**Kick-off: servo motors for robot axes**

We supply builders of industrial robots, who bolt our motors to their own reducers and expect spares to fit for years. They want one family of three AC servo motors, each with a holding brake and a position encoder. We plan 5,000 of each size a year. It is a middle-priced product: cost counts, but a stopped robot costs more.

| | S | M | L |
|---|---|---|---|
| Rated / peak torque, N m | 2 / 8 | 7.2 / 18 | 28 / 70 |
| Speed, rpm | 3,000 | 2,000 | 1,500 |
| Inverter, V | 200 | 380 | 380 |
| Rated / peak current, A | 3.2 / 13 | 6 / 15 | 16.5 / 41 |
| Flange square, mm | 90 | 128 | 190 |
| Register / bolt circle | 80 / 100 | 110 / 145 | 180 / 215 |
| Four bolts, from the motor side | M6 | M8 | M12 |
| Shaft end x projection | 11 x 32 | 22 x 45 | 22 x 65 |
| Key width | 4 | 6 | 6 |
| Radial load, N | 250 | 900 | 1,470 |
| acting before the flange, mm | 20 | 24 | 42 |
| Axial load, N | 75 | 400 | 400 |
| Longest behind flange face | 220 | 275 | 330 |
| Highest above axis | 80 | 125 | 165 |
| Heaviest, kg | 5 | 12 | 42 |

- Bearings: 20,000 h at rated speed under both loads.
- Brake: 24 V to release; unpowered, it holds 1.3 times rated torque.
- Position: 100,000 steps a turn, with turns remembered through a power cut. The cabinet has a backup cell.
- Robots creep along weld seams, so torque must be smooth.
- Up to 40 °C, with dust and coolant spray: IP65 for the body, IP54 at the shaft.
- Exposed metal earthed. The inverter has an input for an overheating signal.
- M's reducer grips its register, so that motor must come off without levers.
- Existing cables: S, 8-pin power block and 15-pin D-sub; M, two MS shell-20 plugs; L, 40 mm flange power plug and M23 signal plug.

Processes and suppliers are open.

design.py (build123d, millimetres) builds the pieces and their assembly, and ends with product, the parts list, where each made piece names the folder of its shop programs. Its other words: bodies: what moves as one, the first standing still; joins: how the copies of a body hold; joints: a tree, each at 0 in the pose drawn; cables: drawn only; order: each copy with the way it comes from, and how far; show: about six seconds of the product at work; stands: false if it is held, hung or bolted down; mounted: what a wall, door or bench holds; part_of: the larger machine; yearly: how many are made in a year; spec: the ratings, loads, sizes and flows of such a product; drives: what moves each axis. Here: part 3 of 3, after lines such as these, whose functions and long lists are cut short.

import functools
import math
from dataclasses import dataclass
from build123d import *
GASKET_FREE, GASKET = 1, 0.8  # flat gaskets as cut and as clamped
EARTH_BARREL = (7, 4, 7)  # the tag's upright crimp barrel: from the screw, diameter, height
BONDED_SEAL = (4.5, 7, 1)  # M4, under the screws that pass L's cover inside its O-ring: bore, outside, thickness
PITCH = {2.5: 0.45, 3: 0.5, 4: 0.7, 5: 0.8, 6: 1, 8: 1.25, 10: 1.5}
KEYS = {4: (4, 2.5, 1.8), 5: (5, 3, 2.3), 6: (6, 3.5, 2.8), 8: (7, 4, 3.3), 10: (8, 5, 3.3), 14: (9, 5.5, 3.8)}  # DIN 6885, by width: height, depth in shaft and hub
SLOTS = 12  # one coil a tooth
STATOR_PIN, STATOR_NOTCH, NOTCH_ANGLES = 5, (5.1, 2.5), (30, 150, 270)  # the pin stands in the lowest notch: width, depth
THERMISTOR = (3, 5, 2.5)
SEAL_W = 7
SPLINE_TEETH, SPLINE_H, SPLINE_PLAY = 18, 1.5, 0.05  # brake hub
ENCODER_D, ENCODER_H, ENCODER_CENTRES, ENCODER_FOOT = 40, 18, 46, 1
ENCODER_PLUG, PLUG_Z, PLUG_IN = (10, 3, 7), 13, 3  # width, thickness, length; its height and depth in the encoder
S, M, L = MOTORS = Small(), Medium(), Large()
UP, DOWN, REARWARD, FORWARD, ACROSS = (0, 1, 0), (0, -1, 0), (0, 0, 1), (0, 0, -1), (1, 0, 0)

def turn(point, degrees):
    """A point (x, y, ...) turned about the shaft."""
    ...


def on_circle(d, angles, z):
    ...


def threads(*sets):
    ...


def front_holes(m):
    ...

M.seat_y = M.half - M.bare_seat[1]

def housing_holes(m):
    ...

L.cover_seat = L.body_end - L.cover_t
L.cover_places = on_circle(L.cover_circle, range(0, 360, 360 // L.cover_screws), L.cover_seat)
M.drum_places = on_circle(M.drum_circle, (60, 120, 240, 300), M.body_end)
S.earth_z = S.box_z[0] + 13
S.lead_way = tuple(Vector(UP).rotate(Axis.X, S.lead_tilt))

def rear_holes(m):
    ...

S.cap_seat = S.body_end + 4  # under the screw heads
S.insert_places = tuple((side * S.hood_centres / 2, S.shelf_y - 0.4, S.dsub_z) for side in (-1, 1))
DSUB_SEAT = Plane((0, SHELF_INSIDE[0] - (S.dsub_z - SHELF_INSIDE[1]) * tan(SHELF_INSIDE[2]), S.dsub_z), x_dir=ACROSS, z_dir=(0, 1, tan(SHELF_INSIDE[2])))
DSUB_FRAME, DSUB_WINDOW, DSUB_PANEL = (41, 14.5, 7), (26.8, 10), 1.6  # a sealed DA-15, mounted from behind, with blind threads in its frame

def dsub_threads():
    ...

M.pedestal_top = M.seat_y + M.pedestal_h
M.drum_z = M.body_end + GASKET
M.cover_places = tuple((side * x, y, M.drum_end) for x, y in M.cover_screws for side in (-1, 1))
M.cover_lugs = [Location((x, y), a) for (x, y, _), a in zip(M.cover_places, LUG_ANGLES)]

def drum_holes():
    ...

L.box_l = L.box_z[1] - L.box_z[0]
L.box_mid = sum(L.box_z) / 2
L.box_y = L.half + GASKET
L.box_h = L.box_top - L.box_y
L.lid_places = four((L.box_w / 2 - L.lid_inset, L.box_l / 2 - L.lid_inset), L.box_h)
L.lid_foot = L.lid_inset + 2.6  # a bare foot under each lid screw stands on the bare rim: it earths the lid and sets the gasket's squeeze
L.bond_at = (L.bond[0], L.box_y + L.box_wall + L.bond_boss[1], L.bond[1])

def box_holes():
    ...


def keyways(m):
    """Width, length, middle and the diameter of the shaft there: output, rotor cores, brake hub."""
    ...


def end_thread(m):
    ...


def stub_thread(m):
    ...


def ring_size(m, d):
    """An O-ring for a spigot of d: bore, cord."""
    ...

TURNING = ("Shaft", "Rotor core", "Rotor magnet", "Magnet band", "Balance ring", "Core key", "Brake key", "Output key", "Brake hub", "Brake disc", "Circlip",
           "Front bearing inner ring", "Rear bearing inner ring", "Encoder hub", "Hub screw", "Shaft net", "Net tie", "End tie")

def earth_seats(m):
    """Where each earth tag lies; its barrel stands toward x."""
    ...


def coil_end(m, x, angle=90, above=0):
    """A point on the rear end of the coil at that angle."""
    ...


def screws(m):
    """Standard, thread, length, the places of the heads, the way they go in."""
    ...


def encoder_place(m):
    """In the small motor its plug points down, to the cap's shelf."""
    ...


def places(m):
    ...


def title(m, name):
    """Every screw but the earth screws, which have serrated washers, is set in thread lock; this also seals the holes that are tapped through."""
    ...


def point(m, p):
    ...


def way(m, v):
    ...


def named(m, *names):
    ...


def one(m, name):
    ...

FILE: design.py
def pieces(m):
    def made(name, material, finish):
        return {"folder": f"{name} {m.tag}".lower().replace(" ", "_"), "material": material, "finish": finish}

    def bought(name, material, finish, grams=None, **more):
        return {"bought": name, "material": material, "finish": finish, **({"grams": grams} if grams else {}), **more}

    cast, black, steel, rubber = "aluminium A380", "black paint", "bright steel", "black rubber"
    brake = f"spring-applied brake {m.brake.torque} N m, 24 V, for building into servo motors, {m.brake.d} x {m.brake.length}"
    encoder = "optical absolute encoder, 17 bit a turn and 16 bit multi-turn with battery back-up, own bearings, 5 V, RS-485, 105 C, bore 8"
    wire, turns, copper = m.winding
    # S's stack is painted as a whole, not sheet by sheet, and the front shields of S and M are black but for the bare flange
    table = {name: made(name, *rest) for name, *rest in (
        ("Front shield", cast, black if m is L else "aluminium"), ("Rear shield", cast, black), ("Housing", "aluminium 6063-T6", black),
        ("Pedestal", "aluminium 6063-T6", black), ("Encoder housing", cast, black), ("Terminal box", cast, black), ("Box lid", cast, black),
        ("Encoder cap", "PBT-GF30", "#e0201c plastic"), ("Encoder cover", cast if m is M else "steel DC01", black), ("Slot wedge", "PBT-GF30 V0", "#d8cf9c plastic"),
        ("Stator lamination", "electrical steel M270-35A", black if m is S else "grey steel"), ("End insulator", "PBT-GF30 V0", "black plastic"), ("Slot liner", "PET", "white plastic"),
        ("Shaft", "alloy steel 42CrMo4", steel), ("Rotor core", "sintered steel", "grey steel"), ("Balance ring", "stainless steel 304", "stainless steel"),
        ("Bearing retainer", "steel DC01", "zinc steel"),
        *[(name, "rubber NBR", rubber) for name in ("Encoder housing gasket", "Box gasket")], *[(name, "foam", rubber) for name in ("Cover gasket", "Lid gasket")],
        ("Rating label", "PET", "#f0dc28 plastic" if m is S else "white plastic"), ("Serial label", "PET", "white plastic"),
        ("Test sticker", "PET", "white plastic"), ("Seal tape", "PET", "#8a4030 plastic"))}
    if m is M:
        table["Front shield"]["inside"] = black
    tapped_holes = {"Front shield": front_holes(m), "Rear shield": rear_holes(m), "Shaft": {"end": end_thread(m), "stub": stub_thread(m)}, "Housing": housing_holes(m) if m is not S else {},
                    "Encoder housing": drum_holes(), "Terminal box": box_holes()}
    for name, holes in tapped_holes.items():
        table[name]["threads"] = threads(*holes.values())
    for end, b in (("Front", m.front), ("Rear", m.rear)):
        sold_as = f"deep-groove ball bearing {b.name}-2Z C3, {b.bore} x {b.outside} x {b.width}"
        for k, ring in enumerate(("inner", "outer")):
            table[f"{end} bearing {ring} ring"] = bought(sold_as, "bearing steel 100Cr6", steel, b.grams[k]) if b.grams else {"bought": f"BEARING {b.name}"}
    for name, (width, length, *_) in zip(("Output key", "Core key", "Brake key"), keyways(m)):
        table[name] = bought(f"parallel key DIN6885 A {width} x {KEYS[width][0]} x {length}, steel C45", "steel C45", steel)
    for name, grams, finish in zip(("Brake coil body", "Brake pressure plate", "Brake disc"), m.brake.grams, ("zinc steel", "grey steel", "blackened steel")):
        table[name] = bought(brake, "mild steel S235", finish, grams)
    table.update({name: {"bought": f"{standard} M{d}x{length}", "finish": "blackened steel"} for name, (standard, d, length, _, _) in screws(m).items()})
    table["Earth screw"]["finish"] = "zinc steel"
    if m is S:
        d, length = m.tie_bolt
        table["Tie bolt"] = bought(f"socket-head through bolt M{d} x {length}, class 8.8", "bolt steel 23MnB4", "blackened steel",
                                   threads=[{"male": True, "d": d, "pitch": PITCH[d], "from": [0, 0, -length], "to": [0, 0, 2 * d + 12 - length]}])
    table.update({
        "Stator coil": bought(f"enamelled copper wire {wire}, class F, {turns} turns", "copper", "copper", copper),
        "Rotor magnet": bought("sintered NdFeB magnet segment N38SH, crowned, 150 C", "steel", "nickel"),
        "Magnet band": bought("glass-fibre banding tape, resin-bonded", "PA6-GF30", "#d8cf9c plastic"),
        "Thermistor": bought("PTC thermistor 130 C, DIN 44082, one of a triple, double-sleeved for reinforced insulation, with leads", "PBT-GF30", "blue plastic"),
        "Shaft seal": bought(f"rotary shaft seal {m.front.bore} x {m.seal_d} x {SEAL_W}, type AS, FKM", "rubber FKM", rubber),
        "Circlip": bought(f"shaft circlip DIN 471 {m.front.bore} x {m.circlip[1]}, groove {m.circlip[0]} x {m.circlip[1] + 0.1:g}", "spring steel", "blackened spring steel", flexible=True),
        "Wave washer": bought(f"wave spring washer for bearing {m.rear.name}, {m.wave[0]} x {m.wave[1]} x {m.wave[2]}, free height {m.wave[4]}, {m.wave[5]} N at {m.wave[3]}", "spring steel", steel, flexible=True),
        "Front O-ring": bought("O-ring {:g} x {}, NBR 70".format(*ring_size(m, m.spigot_d)), "rubber NBR", rubber),
        "Rear O-ring": bought("O-ring {:g} x {}, NBR 70".format(*ring_size(m, m.spigot_d if m is S else m.stator_d)), "rubber NBR", rubber),
        "Pedestal O-ring": bought("O-ring {} x {}, NBR 70".format(*M.pedestal_ring), "rubber NBR", rubber),
        "Cover O-ring": bought("O-ring {} x {}, NBR 70".format(*L.cover_ring), "rubber NBR", rubber),
        "Bonded seal": bought("bonded seal M4, {} x {} x {}, steel ring with a nitrile lip".format(*BONDED_SEAL), "steel DC01", "zinc steel"),
        "Lead bush": bought(f"push-in cable bush for a {L.feedback_hole[0]} mm hole, silicone", "silicone", rubber),
        "Power lead bush": bought(f"push-in cable bush for a {m.lead_d if m is S else m.lead_hole[0]} mm hole, silicone", "silicone", rubber),
        "Earth washer": bought("serrated lock washer DIN 6798 A 4.3, zinc-plated", "spring steel", "zinc steel"),
        "Earth tag": bought("crimp ring terminal M4, angled, tinned copper", "copper", "tin"),
        "Brake hub": bought(f"splined hub, {SPLINE_TEETH} teeth, bore {m.brake.hub[0]} with keyway, as supplied for the friction disc", "steel C45", "blackened steel"),
        "Shaft net": bought("protective netting sleeve, LDPE", "LDPE", "#3cd232 plastic" if m is S else "#1e96c8 plastic", flexible=True),
        **{name: bought("cable tie 2.5 x 100, nylon, 80 N", "PA6", "white plastic", flexible=True) for name in ("Net tie", "End tie")},
        "Insert": {"bought": "INSERT M3x4"}, "Dowel": {"bought": "ISO2338 {}x{}".format(*S.dowel)},
        "Optical encoder": bought(encoder, "PBT-GF30", "black plastic", 45), "Encoder hub": bought(encoder, "stainless steel 303", "stainless steel", 12),
        "Encoder plug": bought("keyed crimp plug, 7 ways, 1.25 pitch", "PA6", "white plastic")})
    if m is S:
        table["Power socket"] = bought("sealed power connector, 8 pins, panel, 250 V, 15 A", "PBT-GF30 V0", "black plastic", 12)
        table["Feedback socket"] = bought("sealed D-sub connector DA-15, 15 pins, rear panel mount, 5 A", "zinc", "nickel", 16, threads=threads(dsub_threads()))
        table["Power socket gasket"] = bought("panel gasket for the sealed 8-pin power connector", "rubber CR", rubber)
        table["Feedback socket gasket"] = bought("panel gasket for the sealed D-sub DA-15", "rubber CR", rubber)
    else:
        table["Stator pin"] = {"bought": f"ISO2338 {STATOR_PIN}x{m.pin_l}"}
        for name, socket, rating in (("Power", m.socket, "500 V, 23 A" if m is M else "500 V, 46 A, earth contact joined to the shell"), ("Feedback", m.feedback, "200 V, 7 A")):
            table[f"{name} socket"] = bought(f"circular connector, flanged receptacle, {socket.name}, {socket.pins[0]} pins, {rating}", "aluminium 6061-T6", "dark grey paint" if socket is L.socket else black)
            table[f"{name} socket gasket"] = bought(f"flange gasket for a receptacle, {socket.name}", "rubber CR", rubber)
            table[f"{name} dust cap"] = bought(f"push-on dust cap for a receptacle, {socket.name}", "LDPE", "#f0dc1e plastic" if socket is L.socket else "#26262a plastic")
    return {title(m, name): table[name] for name in places(m)}


def joins(m):
    sheets, coils, magnets, cores = (named(m, name) for name in ("Stator lamination", "Stator coil", "Rotor magnet", "Rotor core"))
    ends = named(m, "End insulator")
    # Glue is baking varnish between the sheets, impregnating resin in the winding, epoxy under the magnets, and retaining compound on round seats
    glued = [*zip(sheets, sheets[1:]), (ends[0], sheets[0]), (ends[1], sheets[-1]), *[(coil, end) for coil in coils for end in ends],
             *zip(named(m, "Slot liner"), coils), *zip(named(m, "Slot wedge"), named(m, "Slot liner")),
             *[(bead, coils[a * SLOTS // 360]) for bead, a in zip(named(m, "Thermistor"), m.teeth)],
             *[(magnet, part[k // m.poles]) for k, magnet in enumerate(magnets) for part in (cores, named(m, "Magnet band"))],
             *[(copy, one(m, "Shaft")) for copy in cores + named(m, "Balance ring", "Brake hub")], (one(m, "Front bearing outer ring"), one(m, "Front shield"))]
    # The elastic net, the bushes, the plug and the dust caps are pushed on by hand, and the inserts are set hot
    pressed = [(copy, one(m, "Shaft")) for copy in named(m, "Front bearing inner ring", "Rear bearing inner ring", "Output key", "Core key", "Brake key", "Shaft net")]
    pressed += [(one(m, "Shaft seal"), one(m, "Front shield")), (one(m, "Encoder plug"), one(m, "Optical encoder"))]
    if m is S:
        glued.append((one(m, "Rating label"), sheets[len(sheets) * 2 // 3]))  # it sticks to all the sheets under it
        pressed += [(copy, one(m, "Encoder cap")) for copy in named(m, "Insert")] + [(one(m, "Power lead bush"), one(m, "Rear shield"))]
        pressed += [(copy, one(m, "Front shield" if k < 2 else "Rear shield")) for k, copy in enumerate(named(m, "Dowel"))]
    else:
        glued += [(copy, one(m, "Housing")) for copy in named(m, "Rating label", "Serial label", "Test sticker", "Seal tape")]
        # The housing is heated to 160 C and shrinks onto the stack.
        pressed += [(copy, one(m, "Housing")) for copy in sheets + named(m, "Stator pin", "Power lead bush", "Lead bush")]
        pressed += [(one(m, f"{name} dust cap"), one(m, f"{name} socket")) for name in ("Power", "Feedback")]
    tied = [(one(m, "Shaft net"), copy) for copy in named(m, "Net tie", "End tie")]
    # S's stack is its outer wall and is earthed: a flush laser seam along its underside joins all sheets, and the end sheets are bared where the shields clamp them
    welded = zip(sheets, sheets[1:]) if m is S else ()
    return [*[[*pair, how] for pairs, how in ((glued, "glue"), (welded, "weld"), (pressed, "press"), (tied, "tie")) for pair in pairs],
            [one(m, "Circlip"), one(m, "Shaft"), "snap"]]


def order(m):
    def put(name, side, travel, each=False, **more):
        """A step for all copies of a piece, or one for each."""
        copies = named(m, *name) if isinstance(name, tuple) else name if isinstance(name, list) else named(m, name)
        return [{"put": group, "from": way(m, side), "travel": travel, **more} for group in ([[c] for c in copies] if each else [copies]) if group]

    def screw(*names):
        return [step for name in names if name in screws(m) for step in put(name, -Vector(screws(m)[name][4]), screws(m)[name][2] + 80)]

    def group(name, steps):
        return [{"group": f"{name} {m.tag}", "steps": steps}]

    def fit(name, side, travel):
        return put([f"@{name} {m.tag}"], side, travel)

    def led(name, *moves):
        """A step by several moves, given from its place outward."""
        return [{"put": named(m, name), "path": [way(m, move) for move in moves]}]

    def wound(name):
        return [{"put": [copy], "in_place": "wound"} for copy in named(m, name)]

    length, sheets, ends, rings = m.body_end + 70, named(m, "Stator lamination"), named(m, "End insulator"), named(m, "Balance ring")
    outward = (-1, 0, 0) if m is L else UP
    stator = [{"put": sheets[:1]}, *put(sheets[1:], REARWARD, 2, each=True), *put("Slot liner", REARWARD, m.stack + 10), *put(ends[:1], FORWARD, 10), *put(ends[1:], REARWARD, 10),
              *wound("Stator coil"), *put("Slot wedge", REARWARD, m.stack + 40), *put("Thermistor", REARWARD, 15)]
    magnets = [step for k, (copy, place) in enumerate(zip(named(m, "Rotor magnet"), places(m)["Rotor magnet"])) for step in put([copy], place.x_axis.direction, 10)]
    keyside, dowels, seals = turn(UP, m.key_angle), named(m, "Dowel"), named(m, "Pedestal O-ring")
    # The brake, released by 24 V, slides over its hub's teeth in plain view; only then is the rear bearing pressed on.
    rotor = [{"put": named(m, "Shaft")}, *put("Core key", keyside, 15), *put(rings[:1], FORWARD, length), *put("Rotor core", REARWARD, length, each=True),
             *put(rings[1:], REARWARD, length), *magnets, *wound("Magnet band"), *put("Brake key", keyside, 50), *put("Brake hub", REARWARD, 90),
             *put(("Brake coil body", "Brake pressure plate", "Brake disc"), REARWARD, 100), *put(("Rear bearing inner ring", "Rear bearing outer ring"), REARWARD, 50)]
    front = [{"put": named(m, "Front shield")}, *put(("Front bearing inner ring", "Front bearing outer ring"), REARWARD, 40), *put("Bearing retainer", REARWARD, 20),
             *screw("Retainer screw"), *put("Front O-ring", REARWARD, 20), *put(dowels[:2], REARWARD, 20)]
    steps = [*group("stator", stator), *group("rotor", rotor), *group("front end", front)]
    motor = [{"put": named(m, "Rear shield")}, *put("Wave washer", FORWARD, 70), *put("Rear O-ring", REARWARD if m is S else FORWARD, 70), *put(dowels[2:], FORWARD, 20)]
    if m is S:
        motor += led("Power lead bush", Vector(m.lead_way) * -15, (0, 0, -30))
    else:
        steps += group("frame", [{"put": named(m, "Housing")}, *fit("stator", REARWARD, length), *put("Stator pin", DOWN, 20)])
    # The stator halts short of the rear shield while the bare leads are fed through their hole. A sleeve, drawn by the shaft's end thread, presses the front inner ring home.
    motor += [*fit("rotor", FORWARD, 90), *screw("Brake screw"), *fit("stator" if m is S else "frame", FORWARD, length + 20), *screw("Rear screw"),
              *fit("front end", FORWARD, 120), *screw("Tie bolt", "Flange screw"), *put("Circlip", FORWARD, 90), *put("Shaft seal", FORWARD, 90),
              *put(("Optical encoder", "Encoder hub"), REARWARD, 30), *screw("Hub screw", "Encoder screw"), *led("Encoder plug", (0, -6 if m is S else 6, 0), (0, 0, 25))]
    if m is S:
        behind = DSUB_SEAT.z_dir * -15, (0, 0, -55)
        steps += group("cap", [{"put": named(m, "Encoder cap")}, *put("Insert", UP, 50), *led("Feedback socket gasket", *behind), *led("Feedback socket", *behind), *screw("Feedback socket screw")])
        motor += [*put(("Earth tag", "Earth washer"), REARWARD, 60, each=True), *screw("Earth screw"), *put(("Power socket gasket", "Power socket"), REARWARD, 40, each=True),
                  *screw("Power socket screw"), *fit("cap", REARWARD, 30), *screw("Cap screw")]
    else:
        motor += [*put(("Encoder housing gasket", "Encoder housing"), REARWARD, 40, each=True), *screw("Encoder housing screw"),
                  *put(("Box gasket", "Terminal box"), UP, 20, each=True), *screw("Box screw"),
                  *put(("Power lead bush", "Lead bush", "Earth tag", "Earth washer"), UP, 60, each=True), *screw("Earth screw")]
        if m is M:
            steps += group("pedestal", [{"put": named(m, "Pedestal")}, *put(seals[:1], DOWN, 10), *put(seals[1:], UP, 10)])
            motor += fit("pedestal", UP, 40)
        for name in ("Power", "Feedback"):
            motor += [*put((f"{name} socket gasket", f"{name} socket"), outward, 60, each=True), *screw(f"{name} socket screw"), *put(f"{name} dust cap", outward, 40)]
        motor += [*put(("Lid gasket", "Box lid"), UP, 10, each=True), *put(("Cover gasket", "Cover O-ring", "Encoder cover"), REARWARD, 10, each=True),
                  *put("Bonded seal", REARWARD, 10), *screw("Lid screw", "Cover screw")]
    motor += [*put(("Rating label", "Serial label"), outward, 10), *put("Test sticker", (-1, 0, 0), 10), *put("Seal tape", UP, 10), *put("Output key", keyside, 50), *put("Shaft net", FORWARD, 70),
              *[{"put": [copy], "in_place": "tied"} for copy in named(m, "Net tie", "End tie")]]
    return [*steps, *group("motor", motor), *fit("motor", UP, 260)]


def cable(m, d, colour, first, *through, last):
    """A lead through these points; it leaves along first and arrives along last."""
    ways = [first, *[(Vector(c) - Vector(b)).normalized() + (Vector(b) - Vector(a)).normalized() for a, b, c in zip(through, through[1:], through[2:])], last]
    return {"d": d, "finish": f"{colour} rubber", "through": [["frames", point(m, p), way(m, Vector(w).normalized())] for p, w in zip(through, ways)]}


def beside(points, by):
    return [(x + by, y, z) for x, y, z in points]


def coil_links(m, d):
    """Sleeved and tied down. At the front, each phase runs on through its coils, in L by two parallel pairs; at the rear, the last coils meet in a star."""
    r, links = m.coil_x[1] - 0.8, []  # in L the coils of a pair, opposite pairs and the middle phase are wound against each other, yet drawn alike
    hops, stars = (((0, 30), (0, 180), (180, 210)), (30, 210)) if m is L else (((0, 90), (90, 180), (180, 270)), (270,))
    front, rear = m.stack_z + m.stack_end - coil_end(m, r)[2], coil_end(m, r)[2]
    for k, tooth in enumerate(m.teeth):
        for a, b in hops:
            arc = on_circle(2 * r - 2.4 * k * d, range(tooth - a - 15, tooth - b, -30), front - 1.5 * d)
            links.append(cable(m, d, "brown", FORWARD, turn((r, 0, front), tooth - a - 2), *arc, turn((r, 0, front), tooth - b + 2), last=REARWARD))
    for last in stars:
        for a, b in zip(m.teeth, m.teeth[1:]):
            bow = on_circle(2 * r, range(a - last + 15, b - last, 30), rear + 2 * d)
            links.append(cable(m, d, "brown", REARWARD, turn((r, 0, rear), a - last), *bow, turn((r, 0, rear), b - last), last=FORWARD))
    return links

def cables(m):
    """Each lead is cut 60 longer than drawn, so that its socket is wired before it is screwed down."""
    inner, outer = m.coil_x
    beads = [coil_end(m, inner + 2, a, THERMISTOR[2]) for a in m.teeth]
    barrels = [tuple(seat.from_local_coords((EARTH_BARREL[0], 0, EARTH_BARREL[2]))) for seat in earth_seats(m)]
    plug = tuple((encoder_place(m) * Pos(0, ENCODER_D / 2 - PLUG_IN + ENCODER_PLUG[2], PLUG_Z)).position)
    if m is S:
        d, into, back, bush = 1.6, REARWARD, m.box_z[1] + GASKET - 14, Plane(m.lead_at, x_dir=ACROSS, z_dir=m.lead_way)

        def through(x, y):
            return [tuple(bush.from_local_coords((x, y, z))) for z in (-2, m.bush_l + 0.5)]

        phases = [[(11, 35.5, 99.8), *through(2, 1.8), (7.5, 55, back)], [(2.5, 36, 99.6), *through(0, 2.3), (2.5, 55, back)],
                  [(-11, 34, 99.8), (-2, 37.5, 101), *through(-2, 1.8), (-2.5, 55, back)]]
        brake = [(5, 33.6, 105.5), *through(0, -2.4), (6.5, 59, back)]
        ground = [(-2.5, 60, back)]
        sensor = [[(9, 33, 100), (6, 38, 103.5), *through(0.7, -0.3), (3, 60, back)], [(-7, 32, 100.3), (2, 37.5, 103), *through(-0.7, -0.3), (1, 60, back)]]
        feedback = [(0, -31, 164), (0, -27, 177), (0, -19, m.dsub_z - 0.5), tuple(DSUB_SEAT.from_local_coords((0, 0, -GASKET - DSUB_FRAME[2])))]
    elif m is M:
        d, into, back, z = 2.2, UP, m.pedestal_top - m.socket.back[1], m.lead_hole[1]
        phases = [[turn((52, 0, 126), 90 + (a - 90) / 2), (x, 54.5, z - 3), (x, 64, z - 2), (1.5 * x, back, z)] for a, x in zip(m.teeth, (2.6, 0, -2.6))]
        brake = [(0, m.brake.d / 2, z + 4), (0, 64, z + 4), (0, back, z + 6)]
        ground = [(-5, back, m.earth[1] - 1)]
        sensor = [[(side * 13, 44, 122.5), (side * 5, 50, 127), (side * 2, 51, z - 2), (side * 1.5, 56, z + 1.5), (side * 1.5, 64, z + 1.5), (side * 5, back, z + 6)] for side in (1, -1)]
        feedback = [(0, 38, 204), (0, 54, 204), (0, m.pad_top + GASKET - m.feedback.back[1], m.feedback_z)]
    else:
        d, into, back, z = 3.6, (-1, 0, 0), -m.box_w / 2 - GASKET + m.socket.back[1], m.lead_hole[1]
        phases = [[turn((77.5, 0, 199), 90 + (a - 90) * 0.8), turn((77.5, 0, 210), 90 + (a - 90) * 0.4), (1.6 * x, 77, z - 17), (x, 87, z - 7), (x, 98, z - 5), (x + 2, 112 + up, z + 7), (x - 6, m.socket_y + up, m.socket_z - 8 + x),
                   (back, m.socket_y + up, m.socket_z + x)] for a, x, up in zip(m.teeth, (6, 0, -6), (7, 3, -1))]
        brake = [(8, 69.5, z - 12), (8, 75, z - 5), (7, 85, z + 4), (7, 99, z + 6), (12, 120, z + 14), (-4, 129, m.socket_z - 3), (back, 127, m.socket_z)]
        ground = [(15, 110, 262), (2, 113, 279), (-14, 111, 279), (back, 110, m.socket_z + 4)]
        sensor = [[(side * 38, 58, 195), (side * 24, 69, 202), (side * 4, 72, z - 10), (side * 1.5, 84, z + 3), (side * 1.5, 100, z + 6), (side * 1.5 - 12, 109, 256),
                   (back, 110 - side, m.socket_z - 5)] for side in (1, -1)]
        hole = m.feedback_hole[1]
        feedback = [(0, 45, 280), (0, 72, hole), (0, 99, hole), (-8, 105, hole - 7), (-20, 104, 248), (-20, 112, m.feedback_z + 5),
                    (-m.box_w / 2 - GASKET + m.feedback.back[1], m.socket_y, m.feedback_z)]
    leads = [cable(m, d, colour, REARWARD, coil_end(m, outer - 2, a), *rest, last=into) for a, rest, colour in zip(m.teeth, phases, ("red", "white", "black"))]
    leads += [*coil_links(m, d / 2), cable(m, d, "green", REARWARD if m is S else UP, barrels[0], *ground, last=into)]
    if m is L:
        leads.append(cable(m, d, "green", UP, barrels[0], (20, 116, 253), (19, 126, 243), barrels[1], last=DOWN))
    leads += [cable(m, 1.2, "blue", UP, *beside(brake, side * 0.65), last=into) for side in (-1, 1)]
    leads += [cable(m, 1, "yellow", REARWARD, bead, *rest, last=into) for bead, rest in zip(beads[::2], sensor)]
    for k, (a, b) in enumerate(zip(m.teeth, m.teeth[1:])):
        bow = on_circle(2 * (inner + 2), range(a + 15, b, 30), coil_end(m, outer)[2] + 2.5)
        leads.append(cable(m, 1, "yellow", REARWARD, beads[k], *bow, beads[k + 1], last=FORWARD))
    for size, colour, by in ((0.8, "red", -1.5), (2, "grey", 0), (0.8, "black", 1.5), (0.8, "orange", 2.4)):
        cup = Vector(feedback[-1]) + Vector(UP if m is L else ACROSS) * by
        leads.append(cable(m, size, colour, DOWN if m is S else UP, *beside([plug, *feedback[:-1]], by), cup, last=into if m is L else UP))
    return leads


product = {
    "name": "AC servo motors for robot axes, frames 90, 130 and 190",
    "yearly": 5000,
    "part_of": "industrial robot",
    "stands": False,
    "mounted": [one(m, "Front shield") for m in MOTORS],
    "pieces": {name: piece for m in MOTORS for name, piece in pieces(m).items()},
    "bodies": {"frames": [], **{f"rotor {m.tag}": named(m, *TURNING) for m in MOTORS}},
    "joins": [join for m in MOTORS for join in joins(m)],
    "joints": [{"name": f"shaft {m.tag}", "type": "hinge", "on": "frames", "moves": f"rotor {m.tag}", "at": point(m, (0, 0, m.front_z)), "axis": way(m, FORWARD)} for m in MOTORS],
    "drives": [{"joint": f"shaft {m.tag}", "by": [one(m, "Stator coil"), one(m, "Rotor core")], "rated": m.rated, "peak": m.peak, "speed": 6 * m.rpm, "brake": True} for m in MOTORS],
    # Supply, from the robot's cabinet; its stop button cuts the inverters and the 24 V, so the brakes close.
    #   Inverter S 200 V, 3.2 A, 13 A peak; M 380 V, 6 A, 15 A peak; L 380 V, 16.5 A, 41 A peak: power socket, red, white and black leads to the coils, which brown leads link and join in a star.
    #   Earth: power socket, green lead to the tag on the frame's bare seat; in L a second green lead runs on to the terminal box's own tag.
    #   Brake output 24 V, S 0.4 A, M 0.8 A, L 1.5 A: power socket, two blue leads to the brake's coil.
    #   Encoder input 5 V, 0.15 A, and the cabinet's 3.6 V back-up cell, 0.1 mA, which keeps the count of turns: feedback socket, red, black and orange leads
    #   and the grey RS-485 pair, together in a screened 600 V sleeve, to the encoder's plug.
    #   The inverter's isolated thermistor input, 2.5 V, 1 mA: power socket, yellow leads through three PTC beads in series, one on each phase.
    #   It trips at 130 C, 25 K under the class F insulation; its I2t limit ends peak current after 2 s, and the cabinet holds the fuses.
    "cables": [cable for m in MOTORS for cable in cables(m)],
    "order": [step for m in MOTORS for step in order(m)],
    "show": [{"move": {f"shaft {m.tag}": turned * m.rpm / L.rpm for m in MOTORS}, "seconds": seconds} for turned, seconds in ((360, 2.5), (270, 1), (0, 2.5))],
    "spec": {"grams": 51000,  # an estimate from the frame sizes: 4.5, 10 and 36.5 kg
             # S takes 200 V; the shaft seals are IP54, and S's stack is sealed to its shields with liquid gasket
             "volts": 380, "ip": 65, "mates": [[one(m, "Front shield"), f"PCD {m.bolt_circle}"] for m in MOTORS],
             "loads": [{"on": one(m, "Shaft"), "newtons": m.radial, "way": way(m, DOWN), "at": point(m, (0, 0, m.out_key[2]))} for m in MOTORS]},
}
